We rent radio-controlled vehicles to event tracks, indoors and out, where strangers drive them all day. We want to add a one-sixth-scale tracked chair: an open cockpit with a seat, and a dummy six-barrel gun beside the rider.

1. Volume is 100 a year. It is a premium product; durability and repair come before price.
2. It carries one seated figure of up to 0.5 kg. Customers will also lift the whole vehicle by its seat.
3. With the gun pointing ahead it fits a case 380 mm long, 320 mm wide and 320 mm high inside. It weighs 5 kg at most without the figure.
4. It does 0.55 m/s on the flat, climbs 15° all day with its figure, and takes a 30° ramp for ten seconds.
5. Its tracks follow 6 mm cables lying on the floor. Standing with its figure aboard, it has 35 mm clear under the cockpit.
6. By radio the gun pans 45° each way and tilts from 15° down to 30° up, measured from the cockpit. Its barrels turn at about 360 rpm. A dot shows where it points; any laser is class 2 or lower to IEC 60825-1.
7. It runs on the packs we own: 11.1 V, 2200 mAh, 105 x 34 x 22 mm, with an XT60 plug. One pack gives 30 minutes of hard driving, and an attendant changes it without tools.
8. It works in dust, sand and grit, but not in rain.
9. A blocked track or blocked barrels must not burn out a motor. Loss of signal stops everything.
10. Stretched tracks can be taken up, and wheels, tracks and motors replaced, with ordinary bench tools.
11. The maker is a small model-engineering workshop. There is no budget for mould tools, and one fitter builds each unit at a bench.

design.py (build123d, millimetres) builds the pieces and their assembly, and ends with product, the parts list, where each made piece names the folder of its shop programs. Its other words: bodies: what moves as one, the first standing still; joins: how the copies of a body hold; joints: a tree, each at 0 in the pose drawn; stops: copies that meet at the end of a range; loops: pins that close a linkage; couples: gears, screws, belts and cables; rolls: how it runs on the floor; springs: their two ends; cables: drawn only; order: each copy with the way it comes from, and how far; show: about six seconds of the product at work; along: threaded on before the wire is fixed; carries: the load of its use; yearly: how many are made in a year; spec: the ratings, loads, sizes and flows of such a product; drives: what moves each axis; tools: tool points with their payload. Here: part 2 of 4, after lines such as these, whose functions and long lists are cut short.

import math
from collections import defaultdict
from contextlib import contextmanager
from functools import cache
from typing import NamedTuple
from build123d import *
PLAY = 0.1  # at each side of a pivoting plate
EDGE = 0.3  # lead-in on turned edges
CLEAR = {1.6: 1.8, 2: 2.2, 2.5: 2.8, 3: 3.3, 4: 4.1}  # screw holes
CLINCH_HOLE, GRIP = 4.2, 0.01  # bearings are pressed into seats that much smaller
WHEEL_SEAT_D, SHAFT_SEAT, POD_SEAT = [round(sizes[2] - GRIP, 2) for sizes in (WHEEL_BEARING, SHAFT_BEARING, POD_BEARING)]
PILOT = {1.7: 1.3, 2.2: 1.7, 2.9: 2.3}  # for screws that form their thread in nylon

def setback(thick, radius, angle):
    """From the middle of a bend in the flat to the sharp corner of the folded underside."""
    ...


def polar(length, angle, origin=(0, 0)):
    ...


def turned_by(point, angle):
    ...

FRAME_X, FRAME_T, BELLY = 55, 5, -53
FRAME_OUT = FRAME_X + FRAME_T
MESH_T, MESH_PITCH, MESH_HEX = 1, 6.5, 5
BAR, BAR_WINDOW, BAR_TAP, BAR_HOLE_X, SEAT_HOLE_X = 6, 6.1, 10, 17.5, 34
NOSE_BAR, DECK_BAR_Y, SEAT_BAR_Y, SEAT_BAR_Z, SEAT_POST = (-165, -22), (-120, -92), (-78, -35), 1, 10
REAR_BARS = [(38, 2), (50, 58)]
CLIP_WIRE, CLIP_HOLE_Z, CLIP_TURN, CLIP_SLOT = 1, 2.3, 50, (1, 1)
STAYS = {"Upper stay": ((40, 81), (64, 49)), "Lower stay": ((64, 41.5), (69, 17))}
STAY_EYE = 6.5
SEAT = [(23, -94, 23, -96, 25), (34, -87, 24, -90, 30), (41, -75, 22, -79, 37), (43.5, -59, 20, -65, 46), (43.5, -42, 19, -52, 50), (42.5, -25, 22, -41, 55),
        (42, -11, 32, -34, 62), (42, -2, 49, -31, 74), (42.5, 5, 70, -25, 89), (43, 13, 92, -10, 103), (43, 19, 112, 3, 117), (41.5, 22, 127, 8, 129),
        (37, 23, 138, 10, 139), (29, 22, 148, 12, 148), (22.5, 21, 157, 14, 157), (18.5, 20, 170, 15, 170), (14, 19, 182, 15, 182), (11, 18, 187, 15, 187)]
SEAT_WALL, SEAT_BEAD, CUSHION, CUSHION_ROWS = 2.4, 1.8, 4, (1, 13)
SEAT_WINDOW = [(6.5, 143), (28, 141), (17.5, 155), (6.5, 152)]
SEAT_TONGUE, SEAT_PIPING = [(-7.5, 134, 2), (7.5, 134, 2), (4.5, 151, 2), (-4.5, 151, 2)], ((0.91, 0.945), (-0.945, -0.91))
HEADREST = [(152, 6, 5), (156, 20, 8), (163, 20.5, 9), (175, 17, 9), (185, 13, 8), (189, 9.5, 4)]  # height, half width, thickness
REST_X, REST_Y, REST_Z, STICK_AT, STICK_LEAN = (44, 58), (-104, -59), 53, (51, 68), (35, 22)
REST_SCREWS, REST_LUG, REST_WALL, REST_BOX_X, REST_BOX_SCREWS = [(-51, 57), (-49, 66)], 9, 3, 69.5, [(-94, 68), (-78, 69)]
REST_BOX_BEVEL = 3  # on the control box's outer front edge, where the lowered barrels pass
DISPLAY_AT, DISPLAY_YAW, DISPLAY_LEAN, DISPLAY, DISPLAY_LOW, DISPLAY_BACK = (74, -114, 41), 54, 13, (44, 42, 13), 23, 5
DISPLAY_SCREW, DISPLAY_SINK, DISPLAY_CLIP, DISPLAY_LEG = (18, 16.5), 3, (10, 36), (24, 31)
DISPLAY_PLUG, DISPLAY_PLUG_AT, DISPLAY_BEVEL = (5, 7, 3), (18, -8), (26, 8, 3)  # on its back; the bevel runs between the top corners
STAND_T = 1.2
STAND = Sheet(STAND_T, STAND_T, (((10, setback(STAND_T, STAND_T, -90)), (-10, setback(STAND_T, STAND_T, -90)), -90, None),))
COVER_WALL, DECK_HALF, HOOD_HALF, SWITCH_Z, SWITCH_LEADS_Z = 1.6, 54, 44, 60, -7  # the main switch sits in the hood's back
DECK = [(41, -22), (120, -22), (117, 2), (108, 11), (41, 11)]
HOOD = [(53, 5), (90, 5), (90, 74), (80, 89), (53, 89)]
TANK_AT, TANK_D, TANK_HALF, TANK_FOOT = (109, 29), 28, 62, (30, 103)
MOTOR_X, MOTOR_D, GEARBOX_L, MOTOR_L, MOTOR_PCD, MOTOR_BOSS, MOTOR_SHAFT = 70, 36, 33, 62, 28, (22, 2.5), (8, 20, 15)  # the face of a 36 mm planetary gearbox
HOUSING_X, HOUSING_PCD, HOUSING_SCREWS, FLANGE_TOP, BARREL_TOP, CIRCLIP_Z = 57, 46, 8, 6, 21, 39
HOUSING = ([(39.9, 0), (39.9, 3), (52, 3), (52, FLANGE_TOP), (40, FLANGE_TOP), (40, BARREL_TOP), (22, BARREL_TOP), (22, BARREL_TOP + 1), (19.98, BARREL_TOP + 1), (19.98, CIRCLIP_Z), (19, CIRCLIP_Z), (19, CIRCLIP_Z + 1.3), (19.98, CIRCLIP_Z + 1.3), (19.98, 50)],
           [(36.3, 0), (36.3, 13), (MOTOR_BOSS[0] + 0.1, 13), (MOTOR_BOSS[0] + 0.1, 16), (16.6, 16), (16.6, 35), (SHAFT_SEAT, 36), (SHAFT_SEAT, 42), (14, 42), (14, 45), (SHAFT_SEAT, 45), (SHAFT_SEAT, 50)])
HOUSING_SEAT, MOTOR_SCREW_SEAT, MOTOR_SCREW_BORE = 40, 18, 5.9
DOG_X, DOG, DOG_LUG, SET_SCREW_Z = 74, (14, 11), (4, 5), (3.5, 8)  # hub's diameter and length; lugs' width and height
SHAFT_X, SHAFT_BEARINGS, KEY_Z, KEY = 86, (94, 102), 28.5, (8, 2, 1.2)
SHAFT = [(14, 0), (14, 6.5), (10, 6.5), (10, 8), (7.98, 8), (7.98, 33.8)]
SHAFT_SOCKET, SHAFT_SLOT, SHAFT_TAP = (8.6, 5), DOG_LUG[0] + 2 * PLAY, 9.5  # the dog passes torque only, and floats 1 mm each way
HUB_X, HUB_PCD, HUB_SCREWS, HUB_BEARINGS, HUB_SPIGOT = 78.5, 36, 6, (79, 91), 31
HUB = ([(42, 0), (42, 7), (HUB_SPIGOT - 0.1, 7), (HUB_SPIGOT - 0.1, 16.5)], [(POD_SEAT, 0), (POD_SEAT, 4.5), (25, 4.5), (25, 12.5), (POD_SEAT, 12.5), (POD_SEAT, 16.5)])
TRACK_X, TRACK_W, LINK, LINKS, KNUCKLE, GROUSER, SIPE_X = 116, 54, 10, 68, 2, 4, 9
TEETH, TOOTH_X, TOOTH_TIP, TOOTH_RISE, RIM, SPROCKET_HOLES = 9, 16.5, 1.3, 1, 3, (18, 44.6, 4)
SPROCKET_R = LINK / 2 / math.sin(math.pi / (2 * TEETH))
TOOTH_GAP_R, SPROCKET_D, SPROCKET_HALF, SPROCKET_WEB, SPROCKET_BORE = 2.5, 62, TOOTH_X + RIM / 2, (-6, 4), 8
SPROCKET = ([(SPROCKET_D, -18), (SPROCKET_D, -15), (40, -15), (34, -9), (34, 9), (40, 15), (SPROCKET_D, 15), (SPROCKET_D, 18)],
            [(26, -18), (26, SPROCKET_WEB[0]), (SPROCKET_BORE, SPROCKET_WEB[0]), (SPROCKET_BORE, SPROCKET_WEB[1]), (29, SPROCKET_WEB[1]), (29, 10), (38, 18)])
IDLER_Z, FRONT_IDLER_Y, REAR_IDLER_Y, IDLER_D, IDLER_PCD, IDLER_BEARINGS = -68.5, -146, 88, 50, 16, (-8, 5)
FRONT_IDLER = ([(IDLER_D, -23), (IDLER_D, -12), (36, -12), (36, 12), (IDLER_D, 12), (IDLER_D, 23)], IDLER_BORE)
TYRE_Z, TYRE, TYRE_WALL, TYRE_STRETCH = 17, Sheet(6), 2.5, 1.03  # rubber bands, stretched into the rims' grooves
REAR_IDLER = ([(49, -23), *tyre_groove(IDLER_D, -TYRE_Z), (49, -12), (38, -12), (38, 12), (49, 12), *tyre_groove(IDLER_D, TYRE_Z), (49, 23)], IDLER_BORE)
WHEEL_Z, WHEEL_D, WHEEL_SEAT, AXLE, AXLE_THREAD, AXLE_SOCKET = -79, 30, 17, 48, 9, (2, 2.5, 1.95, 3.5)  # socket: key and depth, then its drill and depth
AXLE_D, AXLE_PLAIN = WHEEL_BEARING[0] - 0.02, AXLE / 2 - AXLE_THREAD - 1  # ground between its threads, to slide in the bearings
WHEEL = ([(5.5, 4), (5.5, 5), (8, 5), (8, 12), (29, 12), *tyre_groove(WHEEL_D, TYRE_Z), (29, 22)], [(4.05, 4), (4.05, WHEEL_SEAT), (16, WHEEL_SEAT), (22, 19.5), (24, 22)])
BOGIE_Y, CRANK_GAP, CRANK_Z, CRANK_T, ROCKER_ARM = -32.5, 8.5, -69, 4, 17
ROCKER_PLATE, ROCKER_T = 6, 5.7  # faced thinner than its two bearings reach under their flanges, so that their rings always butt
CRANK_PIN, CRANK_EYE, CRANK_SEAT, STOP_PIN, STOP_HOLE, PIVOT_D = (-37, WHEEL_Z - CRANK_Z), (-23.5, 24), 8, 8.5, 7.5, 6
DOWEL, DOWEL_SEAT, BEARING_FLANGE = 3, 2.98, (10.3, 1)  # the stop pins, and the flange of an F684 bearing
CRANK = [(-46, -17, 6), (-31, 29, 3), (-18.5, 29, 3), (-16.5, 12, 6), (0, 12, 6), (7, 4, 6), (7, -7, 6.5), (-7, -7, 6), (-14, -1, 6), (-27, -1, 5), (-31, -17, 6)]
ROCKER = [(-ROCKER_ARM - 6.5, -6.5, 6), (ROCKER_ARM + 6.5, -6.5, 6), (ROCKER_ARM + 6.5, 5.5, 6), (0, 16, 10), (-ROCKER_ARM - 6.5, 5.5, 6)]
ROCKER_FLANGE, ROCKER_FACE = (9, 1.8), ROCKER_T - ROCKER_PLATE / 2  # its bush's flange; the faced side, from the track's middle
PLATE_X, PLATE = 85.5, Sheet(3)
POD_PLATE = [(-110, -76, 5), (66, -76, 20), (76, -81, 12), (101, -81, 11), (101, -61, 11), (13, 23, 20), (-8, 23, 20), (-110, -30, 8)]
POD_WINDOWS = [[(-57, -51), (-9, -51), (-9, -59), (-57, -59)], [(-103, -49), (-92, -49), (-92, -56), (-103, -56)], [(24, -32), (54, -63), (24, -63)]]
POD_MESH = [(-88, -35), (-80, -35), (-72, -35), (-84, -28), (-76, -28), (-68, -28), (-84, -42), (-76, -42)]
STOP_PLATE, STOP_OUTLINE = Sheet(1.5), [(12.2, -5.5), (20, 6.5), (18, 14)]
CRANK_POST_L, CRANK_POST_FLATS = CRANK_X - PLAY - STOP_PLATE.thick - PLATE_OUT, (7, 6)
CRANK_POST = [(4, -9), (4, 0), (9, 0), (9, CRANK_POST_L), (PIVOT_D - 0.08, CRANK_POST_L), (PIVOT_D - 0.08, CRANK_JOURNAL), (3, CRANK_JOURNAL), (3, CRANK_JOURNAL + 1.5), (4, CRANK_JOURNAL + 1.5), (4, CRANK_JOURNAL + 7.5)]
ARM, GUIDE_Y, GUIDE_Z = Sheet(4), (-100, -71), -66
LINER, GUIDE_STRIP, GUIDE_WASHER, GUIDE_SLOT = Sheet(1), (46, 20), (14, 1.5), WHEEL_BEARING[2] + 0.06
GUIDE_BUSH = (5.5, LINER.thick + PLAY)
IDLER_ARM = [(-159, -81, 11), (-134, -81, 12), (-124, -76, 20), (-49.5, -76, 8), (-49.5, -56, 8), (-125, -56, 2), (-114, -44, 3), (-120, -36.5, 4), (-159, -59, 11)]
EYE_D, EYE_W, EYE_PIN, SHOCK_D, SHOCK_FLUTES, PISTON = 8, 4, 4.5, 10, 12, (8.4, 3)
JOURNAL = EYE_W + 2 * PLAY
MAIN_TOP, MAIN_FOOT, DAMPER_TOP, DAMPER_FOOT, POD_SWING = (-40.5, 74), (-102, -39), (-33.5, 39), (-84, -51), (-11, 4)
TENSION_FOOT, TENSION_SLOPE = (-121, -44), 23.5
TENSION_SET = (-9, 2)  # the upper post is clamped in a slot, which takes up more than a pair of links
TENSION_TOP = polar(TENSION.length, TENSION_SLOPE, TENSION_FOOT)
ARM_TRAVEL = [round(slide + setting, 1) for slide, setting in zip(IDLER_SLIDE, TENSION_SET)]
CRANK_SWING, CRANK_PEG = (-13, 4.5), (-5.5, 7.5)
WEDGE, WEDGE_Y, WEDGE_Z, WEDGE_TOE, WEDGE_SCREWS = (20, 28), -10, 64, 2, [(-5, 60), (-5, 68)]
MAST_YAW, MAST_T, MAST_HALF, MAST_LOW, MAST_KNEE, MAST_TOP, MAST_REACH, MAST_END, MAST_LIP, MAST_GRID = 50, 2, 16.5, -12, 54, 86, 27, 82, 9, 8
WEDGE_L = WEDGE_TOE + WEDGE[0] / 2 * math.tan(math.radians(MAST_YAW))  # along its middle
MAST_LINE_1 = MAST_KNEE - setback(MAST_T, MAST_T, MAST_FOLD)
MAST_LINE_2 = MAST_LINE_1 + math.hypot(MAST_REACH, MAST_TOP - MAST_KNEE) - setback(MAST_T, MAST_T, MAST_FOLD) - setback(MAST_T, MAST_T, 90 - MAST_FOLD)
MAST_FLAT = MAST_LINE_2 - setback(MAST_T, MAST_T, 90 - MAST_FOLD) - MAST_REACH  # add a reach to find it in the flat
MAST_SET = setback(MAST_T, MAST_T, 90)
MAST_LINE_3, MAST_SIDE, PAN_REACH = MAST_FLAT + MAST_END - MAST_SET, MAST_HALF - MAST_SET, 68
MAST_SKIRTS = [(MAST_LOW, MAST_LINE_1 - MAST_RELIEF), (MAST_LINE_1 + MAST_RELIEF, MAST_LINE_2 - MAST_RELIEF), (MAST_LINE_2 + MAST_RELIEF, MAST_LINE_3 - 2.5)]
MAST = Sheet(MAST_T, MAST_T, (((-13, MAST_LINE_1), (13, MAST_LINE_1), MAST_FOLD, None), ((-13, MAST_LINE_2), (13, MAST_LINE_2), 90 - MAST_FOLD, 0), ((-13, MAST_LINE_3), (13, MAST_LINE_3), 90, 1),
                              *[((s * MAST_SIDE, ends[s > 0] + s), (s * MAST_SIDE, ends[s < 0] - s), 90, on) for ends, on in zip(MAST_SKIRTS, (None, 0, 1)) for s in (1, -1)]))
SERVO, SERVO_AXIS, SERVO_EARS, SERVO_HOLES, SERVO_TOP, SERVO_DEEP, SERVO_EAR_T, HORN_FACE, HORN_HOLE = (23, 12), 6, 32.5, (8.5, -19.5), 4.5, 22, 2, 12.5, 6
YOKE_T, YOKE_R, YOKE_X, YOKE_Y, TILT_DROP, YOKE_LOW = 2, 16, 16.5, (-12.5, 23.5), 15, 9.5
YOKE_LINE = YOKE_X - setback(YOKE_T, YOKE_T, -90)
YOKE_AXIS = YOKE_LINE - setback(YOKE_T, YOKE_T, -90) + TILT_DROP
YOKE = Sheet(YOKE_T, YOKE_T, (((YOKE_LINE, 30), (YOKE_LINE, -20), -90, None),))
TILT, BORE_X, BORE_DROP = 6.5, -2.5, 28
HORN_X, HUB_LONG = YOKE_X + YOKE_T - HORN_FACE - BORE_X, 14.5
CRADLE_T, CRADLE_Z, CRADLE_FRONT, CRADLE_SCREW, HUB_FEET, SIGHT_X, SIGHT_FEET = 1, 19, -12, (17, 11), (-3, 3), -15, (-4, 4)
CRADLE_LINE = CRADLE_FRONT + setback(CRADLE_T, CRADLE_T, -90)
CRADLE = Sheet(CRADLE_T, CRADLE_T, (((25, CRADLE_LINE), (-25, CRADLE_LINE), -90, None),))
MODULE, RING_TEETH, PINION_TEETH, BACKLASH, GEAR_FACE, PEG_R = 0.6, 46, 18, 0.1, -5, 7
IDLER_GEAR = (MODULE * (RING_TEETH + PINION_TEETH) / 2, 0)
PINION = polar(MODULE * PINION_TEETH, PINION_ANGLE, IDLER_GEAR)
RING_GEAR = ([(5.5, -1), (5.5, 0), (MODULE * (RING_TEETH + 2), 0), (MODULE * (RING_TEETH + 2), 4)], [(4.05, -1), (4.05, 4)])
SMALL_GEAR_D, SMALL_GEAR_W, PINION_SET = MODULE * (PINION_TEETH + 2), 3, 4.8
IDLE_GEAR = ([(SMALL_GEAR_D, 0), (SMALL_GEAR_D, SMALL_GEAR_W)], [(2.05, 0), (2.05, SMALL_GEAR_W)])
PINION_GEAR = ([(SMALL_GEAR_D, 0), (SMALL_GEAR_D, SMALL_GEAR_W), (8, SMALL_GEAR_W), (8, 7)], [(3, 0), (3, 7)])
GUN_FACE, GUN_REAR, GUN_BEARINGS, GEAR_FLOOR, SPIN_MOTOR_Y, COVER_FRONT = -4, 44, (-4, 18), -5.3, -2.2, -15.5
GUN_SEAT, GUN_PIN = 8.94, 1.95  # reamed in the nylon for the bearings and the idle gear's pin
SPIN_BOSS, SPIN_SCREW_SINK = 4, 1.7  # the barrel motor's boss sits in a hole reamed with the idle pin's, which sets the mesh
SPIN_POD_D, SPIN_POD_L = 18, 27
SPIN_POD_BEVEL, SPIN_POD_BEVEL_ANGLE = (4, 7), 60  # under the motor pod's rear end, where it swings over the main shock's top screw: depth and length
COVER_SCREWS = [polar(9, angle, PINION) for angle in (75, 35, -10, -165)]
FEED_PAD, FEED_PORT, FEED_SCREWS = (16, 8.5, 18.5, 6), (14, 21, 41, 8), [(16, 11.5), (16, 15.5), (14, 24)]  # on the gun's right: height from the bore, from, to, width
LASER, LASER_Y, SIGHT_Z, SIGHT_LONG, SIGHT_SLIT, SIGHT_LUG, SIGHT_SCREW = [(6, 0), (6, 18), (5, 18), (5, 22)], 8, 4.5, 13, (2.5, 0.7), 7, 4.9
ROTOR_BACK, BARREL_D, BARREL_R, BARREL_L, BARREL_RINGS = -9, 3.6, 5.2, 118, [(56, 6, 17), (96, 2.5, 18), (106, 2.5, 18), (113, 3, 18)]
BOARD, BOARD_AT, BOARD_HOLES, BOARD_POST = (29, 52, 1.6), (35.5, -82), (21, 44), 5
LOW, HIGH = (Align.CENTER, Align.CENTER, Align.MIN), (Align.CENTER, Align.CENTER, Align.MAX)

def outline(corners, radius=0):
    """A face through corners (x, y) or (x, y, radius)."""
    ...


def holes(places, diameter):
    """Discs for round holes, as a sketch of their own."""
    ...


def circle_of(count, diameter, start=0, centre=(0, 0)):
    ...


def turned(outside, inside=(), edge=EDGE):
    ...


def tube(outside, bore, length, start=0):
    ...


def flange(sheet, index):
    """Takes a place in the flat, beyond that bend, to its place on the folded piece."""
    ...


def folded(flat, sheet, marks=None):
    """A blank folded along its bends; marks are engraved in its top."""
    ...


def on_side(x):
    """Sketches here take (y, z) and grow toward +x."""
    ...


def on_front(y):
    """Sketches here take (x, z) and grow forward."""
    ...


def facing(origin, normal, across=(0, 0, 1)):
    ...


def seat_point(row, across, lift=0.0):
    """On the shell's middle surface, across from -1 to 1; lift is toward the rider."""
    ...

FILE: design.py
def seat_band(row, start, end, front, back):
    """A section between two lifts, with round ends."""
    steps = [start + (end - start) * k / 10 for k in range(11)]
    upper, lower = [seat_point(row, u, front(u)) for u in steps], [seat_point(row, u, back(u)) for u in steps[::-1]]
    ends = []
    for a, b, inward in ((upper[-1], lower[0], upper[-2] + lower[1]), (lower[-1], upper[0], lower[-2] + upper[1])):
        ends.append(Edge.make_three_point_arc(a, (a + b) / 2 + (a + b - inward).normalized() * (a - b).length * 0.4, b))
    even = list(range(11))
    return Wire([Edge.make_spline(upper, parameters=even), ends[0], Edge.make_spline(lower, parameters=even), ends[1]])


def make_seat():
    wall = lambda u: SEAT_WALL / 2 + (SEAT_BEAD - SEAT_WALL / 2) * u**6
    rows, low = SEAT[CUSHION_ROWS[0]:CUSHION_ROWS[1]], SEAT_BAR_Z + BAR / 2 + SEAT_POST
    room = Solid.make_loft([Wire([Edge.make_spline([seat_point(r, u / 5, 0.5) for u in range(-5, 6)], parameters=list(range(11))), Edge.make_line(seat_point(r, 1, 0.5), seat_point(r, -1, 0.5))]) for r in SEAT[:8]])
    with BuildPart() as posts:
        with Locations(*[(s * SEAT_HOLE_X, y, low) for s in (1, -1) for y in SEAT_BAR_Y]):
            Cylinder(4, 21, align=LOW)
        add(room, mode=Mode.SUBTRACT)
    with BuildPart() as seat:
        add(Solid.make_loft([seat_band(r, -1, 1, wall, lambda u: -wall(u)) for r in SEAT]))
        for start, end in ((-0.44, 0.44), (0.56, 0.88), (-0.88, -0.56)):
            add(Solid.make_loft([seat_band(r, start, end, lambda u: CUSHION, lambda u: -0.3) for r in rows]))
        add(Solid.make_loft([Pos(0, 15.5 - (z - HEADREST[0][0]) / 20, z) * outline([(-w, -t / 2), (w, -t / 2), (w, t / 2), (-w, t / 2)], t * 0.45).wire() for z, w, t in HEADREST]))
        with Locations((0, 19.5, 145)):
            Box(11, 5, 18)  # the neck between the harness slots
        with BuildSketch(on_front(20)):
            add(outline(SEAT_TONGUE))
        extrude(amount=4.5, taper=15)  # the cushion runs up the neck
        for start, end in SEAT_PIPING:
            add(Solid.make_loft([seat_band(r, start, end, lambda u: SEAT_BEAD + 0.5, lambda u: -SEAT_BEAD - 0.5) for r in rows]))
        with BuildSketch(on_front(40)):
            add(outline(SEAT_WINDOW, 1.2))
            mirror(about=Plane.YZ)
        extrude(amount=40, mode=Mode.SUBTRACT)
        add([s for s in posts.solids() if s.bounding_box().min.Z < low + 1])
        with Locations(*[(s * SEAT_HOLE_X, y, low) for s in (1, -1) for y in SEAT_BAR_Y]):
            Cylinder(2, 6, align=LOW, mode=Mode.SUBTRACT)
    return seat.part


DISPLAY_FRAME = Pos(*DISPLAY_AT) * Rot(0, 0, DISPLAY_YAW) * Rot(90 + DISPLAY_LEAN, 0, 0)


def armrest():
    (x0, x1), (y0, y1) = REST_X, REST_Y
    with BuildPart() as rest:
        with BuildSketch(on_front(y1)):
            add(outline([(x0, REST_Z, 2), (x1, REST_Z, 2), (x1, STICK_AT[1] + 8, 6), (x0, STICK_AT[1] + 8, 6)]))
        extrude(amount=y1 - y0)
        with Locations((STICK_AT[0], y0 + REST_WALL + 14.5, REST_Z + 7.5)):
            Box(20, 29, 20, align=LOW, mode=Mode.SUBTRACT)  # the stick's drum lies here
        with Locations((STICK_AT[0], y0 + 21, REST_Z + 2)):
            Box(10, 22, 6, align=LOW, mode=Mode.SUBTRACT)
        with BuildSketch(on_side(x1 + 0.5)):
            add(outline([(y0 + 4, 61), (y1 - 8, 61), (y1 - 8, 73), (y0 + 4, 73)], 1.5))
        extrude(amount=REST_BOX_X - x1 - 0.5)  # control box
        with BuildSketch(Plane.XY.offset(REST_Z)):
            add(outline([(REST_BOX_X - REST_BOX_BEVEL, y0 + 4), (REST_BOX_X, y0 + 4), (REST_BOX_X, y0 + 4 + REST_BOX_BEVEL)]))
        extrude(amount=STICK_AT[1] + 8 - REST_Z, mode=Mode.SUBTRACT)
        with Locations((x1, y1 - 10.5, 67), (x1 + 1, y0 + 3, 65)):
            Box(4, 5, 8)
        with Locations(facing((STICK_AT[0], y0 + REST_WALL, STICK_AT[1]), (0, 1, 0))):
            Cylinder(6.9, 29, align=LOW, mode=Mode.SUBTRACT)
        with BuildSketch(on_side(FRAME_X - REST_LUG)):
            add(outline([(y1 - 3, REST_Z), (-45, REST_Z), (-45, 70), (y1 - 3, 70)], 2))
        extrude(amount=REST_LUG)  # lug on the side frame
        with Locations(*[facing((FRAME_X, *at), (1, 0, 0)) for at in REST_SCREWS], *[facing((REST_BOX_X, *at), (1, 0, 0)) for at in REST_BOX_SCREWS]):
            Cylinder(PILOT[2.2] / 2, REST_LUG, align=HIGH, mode=Mode.SUBTRACT)
        with Locations(facing((STICK_AT[0], y0, STICK_AT[1]), (0, -1, 0))):
            Cylinder(CLEAR[2.5] / 2, 4, align=HIGH, mode=Mode.SUBTRACT)
    return rest.part


def make_left_armrest():
    with BuildPart() as rest:
        add(armrest())
        with Locations(DISPLAY_FRAME * Pos(0, 0, -sum(DISPLAY_LEG) / 2) * Rot(-90, 0, 0)):
            Box(9, 13, 8.5, align=LOW)  # pad for the display's stand
        with Locations(*[DISPLAY_FRAME * Pos(0, 0, -s) * Rot(-90, 0, 0) for s in DISPLAY_LEG]):
            Cylinder(PILOT[2.2] / 2, 6.5, align=LOW, mode=Mode.SUBTRACT)
    return rest.part


def make_right_armrest():
    with BuildPart() as rest:
        add(mirror(armrest(), Plane.YZ, mode=Mode.PRIVATE))
    return rest.part


def make_stick():
    with BuildPart() as stick:
        with BuildSketch(on_front(0)):
            Circle(6.5)
        extrude(amount=-28)
        with Locations((0, 13, 4)):
            Cone(5, 3.2, 7, align=LOW)
            Cylinder(2.8, 22, align=LOW)
        with Locations(*[(0, 13, z) for z in (13, 16.5, 20)]):
            Cylinder(3.5, 2)  # ribs of the grip
        with BuildSketch(on_side(-5)):
            add(outline([(7, 23), (18, 23), (18, 30), (11, 32), (7, 28)], 1.2))
        extrude(amount=10)
        with Locations(facing((0, 0, 0), (0, -1, 0))):
            Cylinder(PILOT[2.2] / 2, 8, align=HIGH, mode=Mode.SUBTRACT)
    return stick.part


def flat_display_stand():
    x, y = DISPLAY_CLIP
    corner = 2 * setback(STAND_T, STAND_T, -90)
    half = [(6, corner - DISPLAY_LEG[1] - 4, 2), (6, 3, 0), (7.5, 25, 2), (x + 3.5, y - 4, 2), (x + 3.5, y + 4, 2), (x - 3.5, y + 4, 1.5), (x - 5, y - 2, 1.5)]
    with BuildSketch() as flat:
        add(outline(half + [(-u, v, r) for u, v, r in half[::-1]]))
        add(holes([(0, 9), (0, 18)], 6), mode=Mode.SUBTRACT)
        with Locations((0, 28.5)):
            SlotOverall(12, 4, mode=Mode.SUBTRACT)
        add(holes([(-x, y), (x, y), *[(0, corner - s) for s in DISPLAY_LEG]], 2.4), mode=Mode.SUBTRACT)
    return flat.sketch


def make_display_stand():
    return folded(flat_display_stand(), STAND)


def display_screws():
    return [(i * DISPLAY_SCREW[0], j * DISPLAY_SCREW[1]) for i in (1, -1) for j in (1, -1)]


def make_display_back():
    wide, high, _ = DISPLAY
    clips = [(s * DISPLAY_CLIP[0], DISPLAY_CLIP[1] - DISPLAY_LOW - high / 2) for s in (1, -1)]
    with BuildPart() as back:
        with BuildSketch():
            RectangleRounded(wide, high, 2)
        extrude(amount=-DISPLAY_BACK)
        chamfer(back.faces().sort_by(Axis.Z)[-1].edges(), 0.8)
        with BuildSketch(Plane.XY.offset(-1.6)):
            with Locations((0, 1 - DISPLAY_BEVEL[1] / 2)):
                RectangleRounded(wide - 16, high - 2 - DISPLAY_BEVEL[1], 2)
            add(holes(clips, 6), mode=Mode.SUBTRACT)
        extrude(amount=-DISPLAY_BACK, mode=Mode.SUBTRACT)
        with BuildSketch(Plane.YZ):
            add(outline([(high / 2 - DISPLAY_BEVEL[1], 0), (high / 2, 0), (high / 2, -DISPLAY_BEVEL[2])]))
        extrude(amount=DISPLAY_BEVEL[0] / 2, both=True, mode=Mode.SUBTRACT)
        with Locations(*[(s * DISPLAY_PLUG_AT[0], DISPLAY_PLUG_AT[1]) for s in (1, -1)]):
            Box(*DISPLAY_PLUG, align=LOW)
        with BuildSketch():
            with Locations((0, 4.5)):
                Circle(7.5)
                Circle(5, mode=Mode.SUBTRACT)
                Circle(4)
                Circle(1.6, mode=Mode.SUBTRACT)
                for angle in (0, 60, 120):
                    Rectangle(16, 1, rotation=angle, mode=Mode.SUBTRACT)
        extrude(amount=-2, mode=Mode.SUBTRACT)  # round vent
        with Locations(*display_screws()):
            CounterBoreHole(1.2, 2.3, DISPLAY_SINK)
        with Locations(*clips):
            Hole(PILOT[2.2] / 2)
    return back.part


def make_display_case():
    wide, high, thick = DISPLAY
    deep = thick - DISPLAY_BACK
    with BuildPart() as case:
        with BuildSketch():
            RectangleRounded(wide, high, 2)
        extrude(amount=-deep)
        chamfer(case.edges().filter_by(Axis.Z, reverse=True), 0.4)
        with BuildSketch():
            RectangleRounded(wide - 4, high - 16, 2)
            RectangleRounded(wide - 16, high - 4, 2)
        extrude(amount=2.4 - deep, mode=Mode.SUBTRACT)
        with Locations((0, 1, -deep)):
            Box(wide - 8, high - 12, 1.6, mode=Mode.SUBTRACT)  # the screen's recess
        with Locations(*display_screws()):
            Hole(PILOT[2.2] / 2, 6)
        with Locations(*[facing((-wide / 2, y, -deep / 2), (-1, 0, 0)) for y in (4, 9)]):
            Hole(1.6, 3)  # sockets
    return case.part


def make_engine_cover():
    with BuildPart() as cover:
        for corners, half in ((DECK, DECK_HALF), (HOOD, HOOD_HALF)):
            with BuildSketch(Plane.YZ):
                add(outline(corners[:2] + [(*c, 4) for c in corners[2:4]] + corners[4:]))
            extrude(amount=half, both=True)
        for corners, half in ((DECK, DECK_HALF), (HOOD, HOOD_HALF)):
            with BuildSketch(Plane.YZ):
                add(outline([(y, z - 5) for y, z in corners[:2]] + corners[2:]))
                offset(amount=-COVER_WALL, kind=Kind.INTERSECTION)
            extrude(amount=half - COVER_WALL, both=True, mode=Mode.SUBTRACT)
        bosses = [facing((s * SEAT_HOLE_X, y + BAR / 2, z), (0, 1, 0)) for s in (1, -1) for y, z in REAR_BARS]
        with Locations(*bosses):
            Cylinder(3.5, 9, align=LOW)
            Cylinder(PILOT[2.9] / 2, 8, align=LOW, mode=Mode.SUBTRACT)
        lug = STAYS["Lower stay"][1]
        for s in (1, -1):
            with BuildSketch(on_side(s * (FRAME_OUT - 4))):
                with Locations((lug[0], lug[1] - 4.5)):
                    SlotCenterToCenter(9, 7, rotation=90)
                add(holes([lug], PILOT[2.2]), mode=Mode.SUBTRACT)
            extrude(amount=4, both=True)
        with Locations(*[(s * TANK_FOOT[0], TANK_FOOT[1], DECK[-1][1]) for s in (1, -1)]):
            Cylinder(1.6, 6, mode=Mode.SUBTRACT)
        with Locations((0, HOOD[1][0], SWITCH_Z)):
            Box(19.2, 6, 13, mode=Mode.SUBTRACT)  # cut-out of a 21 x 15 rocker switch
        with BuildSketch(on_front(DECK[0][0] + 3)):
            with Locations((0, SWITCH_LEADS_Z)):
                SlotOverall(24, 8)  # for the switch's leads
        extrude(amount=4, mode=Mode.SUBTRACT)
        with Locations(*[(s * HOOD_HALF, 72, z) for s in (1, -1) for z in range(24, 70, 7)]):
            Box(6, 20, 2.5, mode=Mode.SUBTRACT)  # louvres
    return cover.part


def make_tank():
    foot = [(s * TANK_FOOT[0], TANK_FOOT[1] - TANK_AT[0], DECK[-1][1] - TANK_AT[1]) for s in (1, -1)]
    with BuildPart() as tank:
        Cylinder(TANK_D / 2, 2 * TANK_HALF, rotation=(0, 90, 0))
        fillet(tank.edges().filter_by(GeomType.CIRCLE), 1.2)
        with Locations(*foot):
            Cylinder(3.5, 9, align=LOW)
        Cylinder(TANK_D / 2 - COVER_WALL, 2 * (TANK_HALF - COVER_WALL), rotation=(0, 90, 0), mode=Mode.SUBTRACT)
        with Locations(*foot):
            Cylinder(PILOT[2.9] / 2, 10, align=LOW, mode=Mode.SUBTRACT)
        with Locations(*[(s * (TANK_HALF - 8), 0, -TANK_D / 2) for s in (1, -1)]):
            Cylinder(3, 6, mode=Mode.SUBTRACT)  # powder drains
    return tank.part


# ---------------------------------------------------------------- drive and pods
def make_drive_housing():
    with BuildPart() as housing:
        add(turned(*HOUSING))
        with Locations((0, 0, FLANGE_TOP)):
            with PolarLocations(HOUSING_PCD / 2, HOUSING_SCREWS, 22.5):
                Hole(CLEAR[2.5] / 2, 3.1)
        with Locations((0, 0, BARREL_TOP)):
            with PolarLocations(MOTOR_PCD / 2, 4, 45):
                CounterBoreHole(CLEAR[3] / 2, MOTOR_SCREW_BORE / 2, BARREL_TOP - MOTOR_SCREW_SEAT, 8.1)
    return housing.part


def make_drive_dog():
    (across, long), (wide, high) = DOG, DOG_LUG
    with BuildPart() as dog:
        add(turned(*tube(across, MOTOR_SHAFT[0], long + high)))  # takes the 8 mm D-shaft of a 36 mm gearmotor
        with Locations(*[(s * (wide + across) / 2, 0, long) for s in (1, -1)]):
            Box(across, across, high, align=LOW, mode=Mode.SUBTRACT)  # leaves two lugs
        with Locations(*[facing((0, 0, z), (1, 0, 0)) for z in SET_SCREW_Z]):
            Cylinder(1.5, across, align=LOW, mode=Mode.SUBTRACT)
    return dog.part


def make_output_shaft():
    with BuildPart() as shaft:
        add(turned(SHAFT))
        Cylinder(SHAFT_SOCKET[0] / 2, SHAFT_SOCKET[1], align=LOW, mode=Mode.SUBTRACT)  # clears the motor's shaft
        Cone(SHAFT_SOCKET[0] / 2 + EDGE, SHAFT_SOCKET[0] / 2, EDGE, align=LOW, mode=Mode.SUBTRACT)
        Box(SHAFT_SLOT, SHAFT[0][0], SHAFT_SOCKET[1], align=LOW, mode=Mode.SUBTRACT)  # for the dog's lugs
        with Locations((0, 0, SHAFT[-1][1])):
            Hole(1.5, SHAFT_TAP)
        with BuildSketch(Plane((4 - KEY[2], 0, KEY_Z), x_dir=(0, 0, 1), z_dir=(1, 0, 0))):
            SlotOverall(*KEY[:2])  # DIN 6885 keyseat
        extrude(amount=2, mode=Mode.SUBTRACT)
    return shaft.part


def make_pod_hub():
    with BuildPart() as hub:
        add(turned(*HUB))
        with PolarLocations(HUB_PCD / 2, HUB_SCREWS):
            Hole(1.25)
    return hub.part


def tooth_flank():
    """From a tooth's tip into the hollow that takes a knuckle; there is a tooth for every second link."""
    pin = polar(SPROCKET_R, 90 / TEETH)
    seat = polar(TOOTH_GAP_R, -90, pin)
    return [(SPROCKET_D / 2 - 0.1, TOOTH_TIP), (seat[0] + TOOTH_RISE, seat[1]), seat, polar(TOOTH_GAP_R, -120, pin), polar(SPROCKET_R - TOOTH_GAP_R, 90 / TEETH)]


def sprocket_outline():
    pitch, flank = 360 / TEETH, tooth_flank()
    with BuildSketch(mode=Mode.PRIVATE) as sketch:
        with BuildLine():
            for k in range(TEETH):
                lead, trail = [[turned_by((x, s * y), pitch * k) for x, y in flank] for s in (1, -1)]
                Polyline(*trail[2::-1], *lead[:3])
                ThreePointArc(*lead[2:])
                ThreePointArc(*trail[2:])
                ThreePointArc(lead[-1], turned_by(lead[-1], pitch / 4), turned_by(lead[-1], pitch / 2))
        make_face()
    return sketch.sketch


def make_sprocket():
    count, circle, hole = SPROCKET_HOLES
    with BuildPart() as sprocket:
        add(turned(*SPROCKET))
        extrude(sprocket_outline(), SPROCKET_HALF, both=True, mode=Mode.INTERSECT)
        with Locations((0, 0, SPROCKET_HALF)):
            with PolarLocations(circle / 2, count):
                Hole(hole / 2, RIM + 0.1)
        with Locations((4, 0, sum(SPROCKET_WEB) / 2)):
            Box(2, KEY[1], SPROCKET_WEB[1] - SPROCKET_WEB[0], mode=Mode.SUBTRACT)  # DIN 6885 keyway
    return sprocket.part


def crank_pivots():
    return [(BOGIE_Y + end * CRANK_GAP, CRANK_Z) for end in (-1, 1)]


def pod_plate_holes():
    rear = (REAR_IDLER_Y, IDLER_Z)
    return [*[(at, CLEAR[2.5], False) for at in circle_of(HUB_SCREWS, HUB_PCD)], *[(at, CLEAR[3], False) for at in circle_of(4, IDLER_PCD, 0, rear)],
            *[(at, CLEAR[4], False) for at in (rear, *crank_pivots())], *[(at, 3, True) for at in (MAIN_FOOT, DAMPER_FOOT)], *[((y, GUIDE_Z), 4, True) for y in GUIDE_Y]]


def flat_pod_plate():
    with BuildSketch() as flat:
        add(outline(POD_PLATE))
        for window in POD_WINDOWS:
            add(outline(window, 2.5), mode=Mode.SUBTRACT)
        with Locations(*POD_MESH):
            RegularPolygon(MESH_HEX / 2, 6, major_radius=False, rotation=30, mode=Mode.SUBTRACT)
        with Locations((TENSION_TOP[0] + sum(TENSION_SET) / 2, TENSION_TOP[1])):
            SlotCenterToCenter(TENSION_SET[1] - TENSION_SET[0], CLEAR[3], mode=Mode.SUBTRACT)
    return flat.sketch


def make_pod_plate():
    with BuildPart() as plate:
        extrude(flat_pod_plate(), PLATE.thick)
        with BuildSketch():
            Circle(HUB_SPIGOT / 2)
            for at, d, _ in pod_plate_holes():
                add(holes([at], d))
        extrude(amount=PLATE.thick, mode=Mode.SUBTRACT)
    return plate.part


def idler_arm_holes():
    hub = (FRONT_IDLER_Y, IDLER_Z)
    return [(hub, CLEAR[4], False), *[(at, CLEAR[3], False) for at in circle_of(4, IDLER_PCD, 0, hub)], (TENSION_FOOT, 3, True)]


def idler_arm_slots():
    with BuildSketch(mode=Mode.PRIVATE) as slots:
        with Locations(*[(y - sum(ARM_TRAVEL) / 2, GUIDE_Z) for y in GUIDE_Y]):
            SlotCenterToCenter(ARM_TRAVEL[1] - ARM_TRAVEL[0], GUIDE_SLOT)
    return slots.sketch


def make_idler_arm():
    with BuildPart() as arm:
        with BuildSketch():
            add(outline(IDLER_ARM))
            add(idler_arm_slots(), mode=Mode.SUBTRACT)
            for at, d, _ in idler_arm_holes():
                add(holes([at], d), mode=Mode.SUBTRACT)
        extrude(amount=ARM.thick)
    return arm.part


def flat_guide_strip():
    with BuildSketch() as flat:
        RectangleRounded(*GUIDE_STRIP, 3)
        add(holes([(y - sum(GUIDE_Y) / 2, 0) for y in GUIDE_Y], GUIDE_BUSH[0] + 0.2), mode=Mode.SUBTRACT)
    return flat.sketch


def flat_guide_pad():
    with BuildSketch() as flat:
        Circle(GUIDE_WASHER[0] / 2)
        Circle(GUIDE_BUSH[0] / 2 + 0.1, mode=Mode.SUBTRACT)
    return flat.sketch


def make_liner(flat):
    with BuildPart() as liner:
        extrude(flat, LINER.thick)
    return liner.part


def guide_washer():
    """Its boss clamps the bearing's inner ring and centres the pad."""
    boss, top = GUIDE_BUSH[1], GUIDE_BUSH[1] + GUIDE_WASHER[1]
    return [(GUIDE_BUSH[0], 0), GUIDE_BUSH, (GUIDE_WASHER[0], boss), (GUIDE_WASHER[0], top)], [(4.05, 0), (4.05, top)]


def make_guide_washer():
    return turned(*guide_washer(), edge=0)


CRANK_STOP = (CRANK_PIN[0], CRANK_PIN[1] + STOP_PIN)


def make_crank():
    with BuildPart() as crank:
        with BuildSketch():
            add(outline(CRANK))
            Circle(CRANK_SEAT / 2, mode=Mode.SUBTRACT)
            add(holes([CRANK_PIN, CRANK_EYE], 3), mode=Mode.SUBTRACT)
            add(holes([CRANK_STOP, CRANK_PEG], DOWEL_SEAT), mode=Mode.SUBTRACT)
        extrude(amount=CRANK_T)
    return crank.part


def make_rocker():
    with BuildPart() as rocker:
        with BuildSketch(Plane.XY.offset(ROCKER_FACE)):
            add(outline(ROCKER))
            Circle(PIVOT_D / 2, mode=Mode.SUBTRACT)
            add(holes([(-ROCKER_ARM, 0), (ROCKER_ARM, 0)], WHEEL_SEAT_D), mode=Mode.SUBTRACT)
            add(holes([(0, STOP_PIN)], STOP_HOLE), mode=Mode.SUBTRACT)
        extrude(amount=-ROCKER_T)
    return rocker.part

def flat_stop_plate():
    with BuildSketch() as flat:
        add(outline(STOP_OUTLINE + [(-y, z) for y, z in STOP_OUTLINE[::-1]], 2.5))
        add(holes([(-CRANK_GAP, 0), (CRANK_GAP, 0)], PIVOT_D + 0.1), mode=Mode.SUBTRACT)
        (y0, z0), (y1, z1) = [turned_by(CRANK_PEG, angle) for angle in CRANK_SWING]
        add(holes([(s * (CRANK_GAP - (y0 + y1) / 2), (z0 + z1) / 2) for s in (1, -1)], math.hypot(y1 - y0, z1 - z0) + DOWEL), mode=Mode.SUBTRACT)
    return flat.sketch


def make_stop_plate():
    with BuildPart() as plate:
        extrude(flat_stop_plate(), STOP_PLATE.thick)
    return plate.part


def flat_tyre(over):
    with BuildSketch() as flat:
        Circle(over / 2)
        Circle((over / 2 - TYRE_WALL) / TYRE_STRETCH, mode=Mode.SUBTRACT)
    return flat.sketch


def make_tyre(over):
    with BuildPart() as tyre:
        extrude(flat_tyre(over), TYRE.thick)
    return tyre.part


def idler_post(face):
    length = TRACK_X + IDLER_BEARINGS[0] - face
    return [(21, 0), (21, 4), (9, 4), (9, length - 1), (5.5, length - 1), (5.5, length)], [(4.05, 0), (4.05, length)]


def make_idler_post(face):
    with BuildPart() as post:
        add(turned(*idler_post(face)))
        with PolarLocations(IDLER_PCD / 2, 4):
            Hole(1.5)
    return post.part


def pivot_bush(thick, flange):
    length = flange[1] + thick + 2 * PLAY
    return [(flange[0], 0), flange, (PIVOT_D - 0.04, flange[1]), (PIVOT_D - 0.04, length)], [(3.1, 0), (3.1, length)]


def shock_post(length):
    return [(7, 0), (7, length), (EYE_PIN, length), (EYE_PIN, length + JOURNAL)], [(3.1, 0), (3.1, length + JOURNAL)]


def make_front_idler():
    return turned(*FRONT_IDLER)


def make_rear_idler():
    return turned(*REAR_IDLER)


def make_road_wheel():
    return turned(*WHEEL)


def axle_outline(middle):
    half = [(middle, AXLE_PLAIN), (4, AXLE_PLAIN + 1), (4, AXLE / 2)]
    return [(d, -z) for d, z in half[::-1]] + half


def make_axle():
    key, deep, drill, drilled = AXLE_SOCKET
    ends = [facing((0, 0, s * AXLE / 2), (0, 0, s), (1, 0, 0)) for s in (1, -1)]
    with BuildPart() as axle:
        add(turned(axle_outline(AXLE_D)))
        with BuildSketch(*ends):
            RegularPolygon(key / 2, 6, major_radius=False)  # a key holds it while its nuts are tightened
        extrude(amount=-deep, mode=Mode.SUBTRACT)
        with Locations(*ends):
            Cylinder(drill / 2, drilled, align=HIGH, mode=Mode.SUBTRACT)
    return axle.part


def make_crank_post():
    flats, long = CRANK_POST_FLATS
    with BuildPart() as post:
        add(turned(CRANK_POST))
        with Locations(*[(s * flats, 0, CRANK_POST_L) for s in (1, -1)]):
            Box(flats, 2 * flats, long, align=HIGH, mode=Mode.SUBTRACT)  # spanner flats
    return post.part


def make_pivot_bush(thick, flange):
    return turned(*pivot_bush(thick, flange))


def make_shock_post(length):
    return turned(*shock_post(length))


# ---------------------------------------------------------------- gun
def mast_screws():
    return [(i * MAST_GRID, j * MAST_GRID) for i in (-1, 0, 1) for j in (-1, 0, 1)]


WEDGE_FACE = Pos(-WEDGE_L, 0, 0) * facing((0, 0, 0), (*polar(-1, MAST_YAW), 0), (*polar(-1, MAST_YAW + 90), 0))
WEDGE_TAP = 6


def make_mast_wedge():
    slope = WEDGE[0] / 2 * math.tan(math.radians(MAST_YAW))
    with BuildPart() as wedge:
        with BuildSketch():
            add(outline([(0, -WEDGE[0] / 2), (0, WEDGE[0] / 2), (-WEDGE_L - slope, WEDGE[0] / 2), (-WEDGE_L + slope, -WEDGE[0] / 2)]))
        extrude(amount=WEDGE[1] / 2, both=True)
        with Locations(*[WEDGE_FACE * Pos(*at) for at in mast_screws()]):
            Hole(1.25, WEDGE_TAP)
        with Locations(*[facing((0, y - WEDGE_Y, z - WEDGE_Z), (1, 0, 0)) for y, z in WEDGE_SCREWS]):
            Hole(1.5, BAR_TAP)
    return wedge.part


def servo_window(frame):
    with BuildSketch(mode=Mode.PRIVATE) as window:
        with Locations(frame * Pos(SERVO_AXIS - SERVO[0] / 2, 0)):
            Rectangle(SERVO[0] + 0.5, SERVO[1] + 0.7)
    return window.sketch


def servo_taps(sheet, bend, frame):
    """The two M2 holes, drilled and tapped after bending."""
    return [flange(sheet, bend) * frame * Pos(x, 0, sheet.thick) for x in SERVO_HOLES]


PAN_SERVO_FLAT = Pos(0, MAST_FLAT + PAN_REACH) * Rot(0, 0, 90)
TILT_SERVO_FLAT = Pos(YOKE_AXIS, 0) * Rot(0, 0, -90)


def flat_mast():
    lip, skirt, neck, w = MAST_LINE_3 - MAST_SET + MAST_LIP, MAST_SIDE - MAST_SET + MAST_LIP, MAST_SIDE - 2.3, MAST_HALF - 7.5
    half = [corner for start, end in MAST_SKIRTS for corner in ((neck, start), (skirt, start, 1.5), (skirt, end, 1.5), (neck, end))][1:] + [(neck, lip, 1.5)]
    with BuildSketch() as flat:
        add(outline(half + [(-x, *rest) for x, *rest in half[::-1]]))
        for low, high in ((15, MAST_LINE_1 - 6), (MAST_LINE_1 + 6, MAST_LINE_2 - 6)):
            middle = (low + high) / 2
            for s in (1, -1):  # four windows leave a cross
                add(outline([(s * w, low + 3), (s * w, high - 3), (s * 1.8, middle)], 0.8), mode=Mode.SUBTRACT)
                end = middle + s * (high - low) / 2
                add(outline([(1.5 - w, end), (w - 1.5, end), (0, middle + s * 3)], 0.8), mode=Mode.SUBTRACT)
        add(servo_window(PAN_SERVO_FLAT), mode=Mode.SUBTRACT)
    return flat.sketch


def make_mast():
    with BuildPart() as mast:
        add(folded(flat_mast(), MAST))
        with Locations(*servo_taps(MAST, 1, PAN_SERVO_FLAT)):
            Hole(1, MAST_T + 0.1)
        extrude(holes(mast_screws(), CLEAR[2.5]), MAST_T, mode=Mode.SUBTRACT)
    return mast.part


def yoke_screws():
    return [polar(s * HORN_HOLE, MAST_YAW) for s in (1, -1)]


def flat_pan_yoke():
    end = YOKE_AXIS + YOKE_LOW
    with BuildSketch() as flat:
        add(outline([(-YOKE_R, -YOKE_R, 15), (2, -YOKE_R, 15), (YOKE_LINE - 2, YOKE_Y[0], 0), (end, YOKE_Y[0], 2), (end, YOKE_Y[1], 2), (YOKE_LINE - 2, YOKE_Y[1], 0), (-YOKE_R, YOKE_R - 3, 13)]))
        Circle(2.3, mode=Mode.SUBTRACT)
        add(holes(yoke_screws(), CLEAR[2]), mode=Mode.SUBTRACT)
        add(servo_window(TILT_SERVO_FLAT), mode=Mode.SUBTRACT)
    return flat.sketch


def make_pan_yoke():
    with BuildPart() as yoke:
        add(folded(flat_pan_yoke(), YOKE))
        with Locations(*servo_taps(YOKE, 0, TILT_SERVO_FLAT)):
            Hole(1, YOKE_T + 0.1)
    return yoke.part


def cradle_screws():
    """Those into the tilt hub, and those that draw the sight's clamp shut."""
    return [(x, 0) for x in HUB_FEET], [(SIGHT_X + SIGHT_SCREW, y) for y in SIGHT_FEET]


def flat_cradle():
    bore = CRADLE_LINE + setback(CRADLE_T, CRADLE_T, -90) - CRADLE_Z  # where the gun's axis lies in the flat
    x, z = CRADLE_SCREW
    with BuildSketch() as flat:
        add(outline([(-18, 14, 2), (15, 14, 2), (15, bore + 16, 0), (x + 3, bore + 14.5, 1.5), (x + 3, bore + z - 3, 2.5), (x - 4, bore + z - 3, 2), (9, bore + 13, 4),
                     (-9, bore + 13, 4), (4 - x, bore + z - 3, 2), (-x - 3, bore + z - 3, 2.5), (-x - 3, bore + 14.5, 1.5), (-18, bore + 16, 0)]))
        add(holes([(s * x, bore + z) for s in (1, -1)], 2.4), mode=Mode.SUBTRACT)
        for places in cradle_screws():
            add(holes(places, 1.9), mode=Mode.SUBTRACT)
    return flat.sketch


def make_cradle():
    return folded(flat_cradle(), CRADLE)


def make_tilt_hub():
    foot = CRADLE_Z + CRADLE_T
    with BuildPart() as hub:
        with BuildSketch(on_side(HORN_X)):
            with Locations((0, BORE_DROP)):
                SlotOverall(2 * HORN_HOLE + 5, 10)
                with Locations((-HORN_HOLE, 0), (HORN_HOLE, 0)):
                    Circle(CLEAR[2] / 2, mode=Mode.SUBTRACT)
        extrude(amount=-2)
        with Locations(facing((HORN_X, 0, BORE_DROP), (-1, 0, 0))):
            Cylinder(3.9, HUB_LONG, align=LOW)
            Cylinder(2.2, 2.5, align=LOW, mode=Mode.SUBTRACT)  # room for the horn's screw
        with Locations((0.5, 0, foot)):
            Box(12, 6, 6, align=LOW)
        with Locations(*[(x, 0, foot) for x in HUB_FEET]):
            Cylinder(PILOT[1.7] / 2, 5.8, align=LOW, mode=Mode.SUBTRACT)
        with Locations(facing((HORN_X - HUB_LONG, 0, BORE_DROP), (1, 0, 0))):
            Cylinder(PILOT[2.2] / 2, 7.5, align=LOW, mode=Mode.SUBTRACT)
    return hub.part


def make_sight():
    """A slit clamp for a 6 mm laser module."""
    low, gap = SIGHT_SLIT
    with BuildPart() as sight:
        with BuildSketch(Plane.XZ):
            with Locations((0, SIGHT_Z)):
                Circle(SIGHT_Z - 0.2)
            add(outline([(-3, 0), (SIGHT_LUG, 0), (SIGHT_LUG, 7.5, 1), (-3, 7.5)]))
            with Locations((0, SIGHT_Z)):
                Circle(LASER[0][0] / 2 + 0.02, mode=Mode.SUBTRACT)
            with Locations((0, low)):
                Rectangle(SIGHT_LUG, gap, align=Align.MIN, mode=Mode.SUBTRACT)
        extrude(amount=SIGHT_LONG / 2, both=True)
        with Locations(*[(SIGHT_SCREW, y) for y in SIGHT_FEET]):
            Cylinder(0.95, low, align=LOW, mode=Mode.SUBTRACT)
            Cylinder(PILOT[1.7] / 2, 2 * SIGHT_Z, align=LOW, mode=Mode.SUBTRACT)
    return sight.part


def gear_case_outline():
    with BuildSketch(mode=Mode.PRIVATE) as sketch:
        with Locations(IDLER_GEAR):
            Circle(7.8)
        with Locations(PINION):
            Circle(10)
        with Locations(*COVER_SCREWS):
            Circle(2.3)
        Circle(MODULE * (RING_TEETH + 2) / 2 + 0.6, mode=Mode.SUBTRACT)
    return sketch.sketch


def spin_motor_screws():
    return [(PINION[0] + s * 4.5, PINION[1]) for s in (1, -1)]


def make_gun_body():
    x, z = CRADLE_SCREW
    with BuildPart() as body:
        with Locations(facing((0, GUN_FACE, 0), (0, 1, 0))):
            add(turned([(26, 0), (26, 17), (20, 19), (20, 30), (19, 30), (19, GUN_REAR - GUN_FACE)], edge=0.6))
        with BuildSketch(on_front(GUN_FACE + 7)):
            add(outline([(-x, z - 2), (-8, -4), (20, -8), (24, 2), (x, z + 2), (-x, z + 2)]))
        extrude(amount=7)  # web to the cradle's bosses and the gear case
        with BuildSketch(on_front(GEAR_FLOOR + 6)):
            add(gear_case_outline())
        extrude(amount=6)
        with Locations(*[facing((s * x, CRADLE_FRONT, z), (0, 1, 0)) for s in (1, -1)]):
            Cylinder(2.6, 15, align=LOW)
            Cylinder(PILOT[2.2] / 2, 7, align=LOW, mode=Mode.SUBTRACT)
        with Locations((0, 10, 10)):
            Box(8, 5, CRADLE_Z - 10, align=LOW)  # bears under the cradle
        for high, start, end, wide in (FEED_PAD, FEED_PORT):
            with BuildSketch(on_side(-high)):
                with Locations(((start + end) / 2, 0)):
                    RectangleRounded(end - start, wide, 1.5)
            extrude(amount=high - 8)
        with Locations((-FEED_PORT[0], FEED_PORT[2] - 7.5, 0)):
            Box(4, 12, FEED_PORT[3] - 3, mode=Mode.SUBTRACT)  # the mouth for the optional feed belt
        with Locations(*[facing((-high, y, 0), (1, 0, 0)) for high, y in FEED_SCREWS]):
            Cylinder(PILOT[1.7] / 2, 7.5, align=LOW, mode=Mode.SUBTRACT)
        with Locations(facing((PINION[0], 0, PINION[1]), (0, 1, 0))):
            add(turned([(19.5, 0), (19.5, 8), (SPIN_POD_D, 8), (SPIN_POD_D, SPIN_POD_L)], edge=0.6))  # motor pod
        with BuildSketch(Plane(Pos(PINION[0], SPIN_POD_L, PINION[1]) * Rot(0, SPIN_POD_BEVEL_ANGLE, 0) * Pos(SPIN_POD_D / 2, 0))):
            deep, long = SPIN_POD_BEVEL
            add(outline([(-deep, 0), (deep, -2 * long), (deep, 0)]))
        extrude(amount=SPIN_POD_D / 2, both=True, mode=Mode.SUBTRACT)
        with Locations((PINION[0], SPIN_MOTOR_Y, PINION[1])):
            Box(12.4, 30, 10.4, align=(Align.CENTER, Align.MIN, Align.CENTER), mode=Mode.SUBTRACT)  # takes an N20 gearmotor
        with Locations(facing((0, GUN_FACE, 0), (0, 1, 0))):
            Cylinder(3.6, GUN_REAR, align=LOW, mode=Mode.SUBTRACT)
            Cylinder(GUN_SEAT / 2, 4, align=LOW, mode=Mode.SUBTRACT)
        with Locations(facing((0, GUN_BEARINGS[1], 0), (0, 1, 0))):
            Cylinder(GUN_SEAT / 2, 4, align=LOW, mode=Mode.SUBTRACT)
            with Locations((0, 0, 4)):
                Cylinder(7, GUN_REAR, align=LOW, mode=Mode.SUBTRACT)
        with BuildSketch(on_front(GEAR_FLOOR)):
            with Locations(PINION):
                SlotCenterToCenter(math.dist(*spin_motor_screws()), 3.5)
        extrude(amount=-SPIN_SCREW_SINK, mode=Mode.SUBTRACT)  # for the motor screws' heads
        for places, d, deep in (([PINION], SPIN_BOSS, 4), (spin_motor_screws(), 2, 4), (COVER_SCREWS, PILOT[1.7], 5), ([IDLER_GEAR], GUN_PIN, 6)):
            with BuildSketch(on_front(GEAR_FLOOR)):
                add(holes(places, d))
            extrude(amount=-deep, mode=Mode.SUBTRACT)
    return body.part


def make_gear_cover():
    inner = GEAR_FLOOR - SMALL_GEAR_W - 0.5
    with BuildPart() as cover:
        with BuildSketch(on_front(GEAR_FLOOR)):
            add(gear_case_outline())
        extrude(amount=GEAR_FLOOR - CRADLE_FRONT - 0.4)
        with BuildSketch(on_front(GEAR_FLOOR)):
            with Locations(PINION):
                Circle(9.9)
            with Locations(*COVER_SCREWS):
                Circle(2.2)
        extrude(amount=GEAR_FLOOR - COVER_FRONT)
        with Locations(facing((IDLER_GEAR[0], GEAR_FLOOR, IDLER_GEAR[1]), (0, -1, 0))):
            add(turned([(7.5, 0), (7.5, 8.5)], edge=0.6))  # boss over the idle gear's pin
        with Locations(facing((PINION[0], COVER_FRONT, PINION[1]), (0, -1, 0))):
            add(turned([(12, -1), (12, 0.4), (11, 0.9)], edge=0))
        with BuildSketch(on_front(GEAR_FLOOR)):
            add(holes([IDLER_GEAR, PINION], SMALL_GEAR_D + 1))
        extrude(amount=GEAR_FLOOR - inner, mode=Mode.SUBTRACT)
        for places, d, deep in (([PINION], 10, 8.2), ([IDLER_GEAR], 2.3, 5.2), (COVER_SCREWS, 2, 12)):
            with BuildSketch(on_front(GEAR_FLOOR)):
                add(holes(places, d))
            extrude(amount=deep, mode=Mode.SUBTRACT)
    return cover.part


def make_barrels():
    with BuildPart() as rotor:
        add(turned([(22, 0), (22, 4), (17, 4), (17, 7), (7.5, 7), (7.5, 11)], edge=0.6))
        with PolarLocations(BARREL_R, 6):
            Cylinder(BARREL_D / 2, BARREL_L, align=LOW)
        for z, thick, d in BARREL_RINGS:
            add(turned(*tube(d, 4, thick, z), edge=0.4))
        with Locations((0, 0, BARREL_L)):
            with PolarLocations(BARREL_R, 6):
                Hole(0.9, 3)
        with PolarLocations(PEG_R, 2):
            Cylinder(1.1, 2.5, align=HIGH)  # pegs drive it from the ring gear
        Cylinder(2.5, 6, align=LOW, mode=Mode.SUBTRACT)
        Cylinder(2.2, 9.5, align=LOW, mode=Mode.SUBTRACT)
    return rotor.part


def gear_outline(teeth):
    """Involute teeth, 20 degrees, the first on +x."""
    pitch = MODULE * teeth / 2
    base, root, tip = pitch * math.cos(math.radians(20)), pitch - 1.25 * MODULE, pitch + MODULE
    involute = lambda r: math.sqrt(max(r / base, 1) ** 2 - 1) - math.acos(min(base / r, 1))
    half = lambda r: math.degrees((math.pi * MODULE / 2 - BACKLASH) / 2 / pitch + involute(pitch) - involute(r))
    radii = [max(base, root + 0.2), pitch, tip]
    with BuildSketch(mode=Mode.PRIVATE) as sketch:
        with BuildLine():
            for k in range(teeth):
                middle, next_middle = 360 * k / teeth, 360 * (k + 1) / teeth
                rise, fall = [[polar(r, middle + s * half(r)) for r in radii] for s in (-1, 1)]
                ThreePointArc(*rise)
                Line(rise[-1], fall[-1])
                ThreePointArc(*fall)
                Polyline(fall[0], polar(root, middle + half(radii[0])), polar(root, next_middle - half(radii[0])), polar(radii[0], next_middle - half(radii[0])))
        make_face()
    return sketch.sketch


def gear(blank, teeth):
    with BuildPart(mode=Mode.PRIVATE) as wheel:
        add(turned(*blank, edge=0))
        extrude(gear_outline(teeth), 10, both=True, mode=Mode.INTERSECT)
    return wheel.part


def make_ring_gear():
    with BuildPart() as wheel:
        add(gear(RING_GEAR, RING_TEETH))
        with PolarLocations(PEG_R, 2):
            Hole(1.2)
    return wheel.part


def make_idle_gear():
    return gear(IDLE_GEAR, PINION_TEETH)


def make_pinion():
    with BuildPart() as wheel:
        add(gear(PINION_GEAR, PINION_TEETH))
        with Locations(facing((0, 0, PINION_SET), (1, 0, 0))):
            Cylinder(1, 5, align=LOW, mode=Mode.SUBTRACT)
    return wheel.part


def make_power_board():
    with BuildPart() as board:
        with BuildSketch():
            RectangleRounded(*BOARD[:2], 2)
            with GridLocations(*BOARD_HOLES, 2, 2):
                Circle(1.35, mode=Mode.SUBTRACT)
        extrude(amount=BOARD[2])
    return board.part


# ---------------------------------------------------------------- bought parts
SCREW_HEADS = {"Cap": ("ISO4762", {1.6: (3, 1.6, 1.5), 2: (3.8, 2, 1.5), 2.5: (4.5, 2.5, 2), 3: (5.5, 3, 2.5), 4: (7, 4, 3)}),  # diameter, height, key
               "Button": ("ISO7380", {2.5: (4.7, 1.4, 1.5), 3: (5.7, 1.65, 2)}),
               "Pan": ("ISO7045", {2: (4, 1.6, 0)}),
               "Tapping": ("TAPPING", {1.7: (3.2, 1.4, 0), 2.2: (4.2, 1.8, 0), 2.9: (5.5, 2.4, 0)})}
NUTS = {2: (4, 1.6), 2.5: (5, 2), 3: (5.5, 2.4), 4: (7, 3.2)}  # across flats, height


def make_screw(kind, d, length):
    across, high, key = SCREW_HEADS[kind][1][d]
    tip = [(d / 4, -length), (d, 0.8 * d - length)] if kind == "Tapping" else [(0.76 * d, -length), (d, 0.12 * d - length)]
    crown = {"Cap": [(1, 0.9), (0.92, 1)], "Button": [(1, 0.15), (0.9, 0.45), (0.7, 0.78), (0.45, 1)]}.get(kind, [(1, 0.5), (0.88, 0.8), (0.62, 1)])
    with BuildPart() as screw:
        add(turned([*tip, (d, 0), (across, 0), *[(across * f, high * h) for f, h in crown]], edge=0))
        with BuildSketch(Plane.XY.offset(high)):
            if key:
                RegularPolygon(key / 2, 6, major_radius=False)
            else:
                Rectangle(0.55 * across, 0.13 * across)
                Rectangle(0.13 * across, 0.55 * across)
        extrude(amount=-0.55 * high, mode=Mode.SUBTRACT)
    return screw.part


def make_set_screw(d, length):
    with BuildPart() as screw:
        add(turned([(0.76 * d, -length), (d, 0.12 * d - length), (d, 0)], edge=0))
        with BuildSketch():
            RegularPolygon(d / 4, 6, major_radius=False)
        extrude(amount=-1.2, mode=Mode.SUBTRACT)
    return screw.part


def make_nut(d, locking=False):
    flats, high = NUTS[d]
    with BuildPart() as nut:
        with BuildSketch():
            RegularPolygon(flats / 2, 6, major_radius=False)
        extrude(amount=high)
        add(turned([(flats - 0.1, 0), (1.2 * flats, 0.15 * high), (1.2 * flats, 0.85 * high), (flats - 0.1, high)], edge=0), mode=Mode.INTERSECT)
        if locking:
            add(turned([(0.94 * flats, high), (0.94 * flats, d + 0.5), (0.8 * flats, d + 1)], edge=0))
        Hole(d / 2)
    return nut.part


def make_clinch_nut():
    return turned([(CLINCH_HOLE, -0.9), (CLINCH_HOLE, 0), (6.3, 0), (6.3, 1.5)], [(3, -0.9), (3, 1.5)], edge=0)


def make_ring(outside, bore, length, start=0):
    """Spacers, washers and inserts."""
    return turned(*tube(outside, bore, length, start), edge=0)


def make_dowel(d, length):
    return turned([(d, 0), (d, length)], edge=d / 10)


def make_inner_ring(sizes):
    bore, over, _, width = sizes
    return turned(*tube(over, bore, width), edge=0.15)


def make_outer_ring(sizes):
    _, over, outside, width = sizes
    land = outside - 0.3 * (outside - over)
    return turned([(outside, 0), (outside, width)], [(land, 0), (land, 0.3), (over + 0.2, 0.3), (over + 0.2, width - 0.3), (land, width - 0.3), (land, width)], edge=0.2)


def make_flanged_ring(sizes):
    over, thick = BEARING_FLANGE
    with BuildPart() as ring:
        add(make_outer_ring(sizes))
        add(turned(*tube(over, sizes[2] - 0.6, thick, sizes[3] - thick), edge=0))
    return ring.part


def make_circlip():
    with BuildPart() as ring:
        with BuildSketch():
            with Locations((0, 0.5)):
                Circle(11.6)
            with Locations((-3.8, -11), (3.8, -11)):
                RectangleRounded(4, 4, 0.6)
            Circle(9.5, mode=Mode.SUBTRACT)
            Rectangle(3.6, 15, align=(Align.CENTER, Align.MAX), mode=Mode.SUBTRACT)
            add(holes([(-3.8, -11), (3.8, -11)], 2), mode=Mode.SUBTRACT)
        extrude(amount=1.2)
    return ring.part


def make_key():
    with BuildPart() as key:
        with BuildSketch():
            SlotOverall(*KEY[:2])
        extrude(amount=KEY[1])
    return key.part


def make_body_clip():
    with BuildPart() as clip:
        with BuildLine() as path:
            FilletPolyline((11, 0), (-6, 0), (-9, -3), (-14, -1), (-14, 5), (-9, 6), (-4, 1.4), (0, 3.4), (4, 1.4), (10, 3.5), radius=1.8)
        with BuildSketch(Plane((11, 0, 0), z_dir=(1, 0, 0))):
            Circle(CLIP_WIRE / 2)
        sweep(path=path.line)
    return clip.part


def make_stay(name):
    length = math.dist(*STAYS[name])
    with BuildPart() as stay:
        with Locations(facing((0, 0, 3.5), (1, 0, 0))):
            add(turned([(3.4, 0), (3.4, 4), (4.4, 5), (4.4, 9), (3.4, 9), (3.4, length - 9), (4.4, length - 9), (4.4, length - 5), (3.4, length - 4), (3.4, length)], edge=0))
        with Locations((0, 0), (length, 0)):
            add(turned([(4.2, 0), (4.2, 1.4), (5.6, 2), (6.2, 3.5), (5.6, 5), (4.2, 5.6), (4.2, STAY_EYE)], edge=0))
            Hole(1.3)
    return stay.part
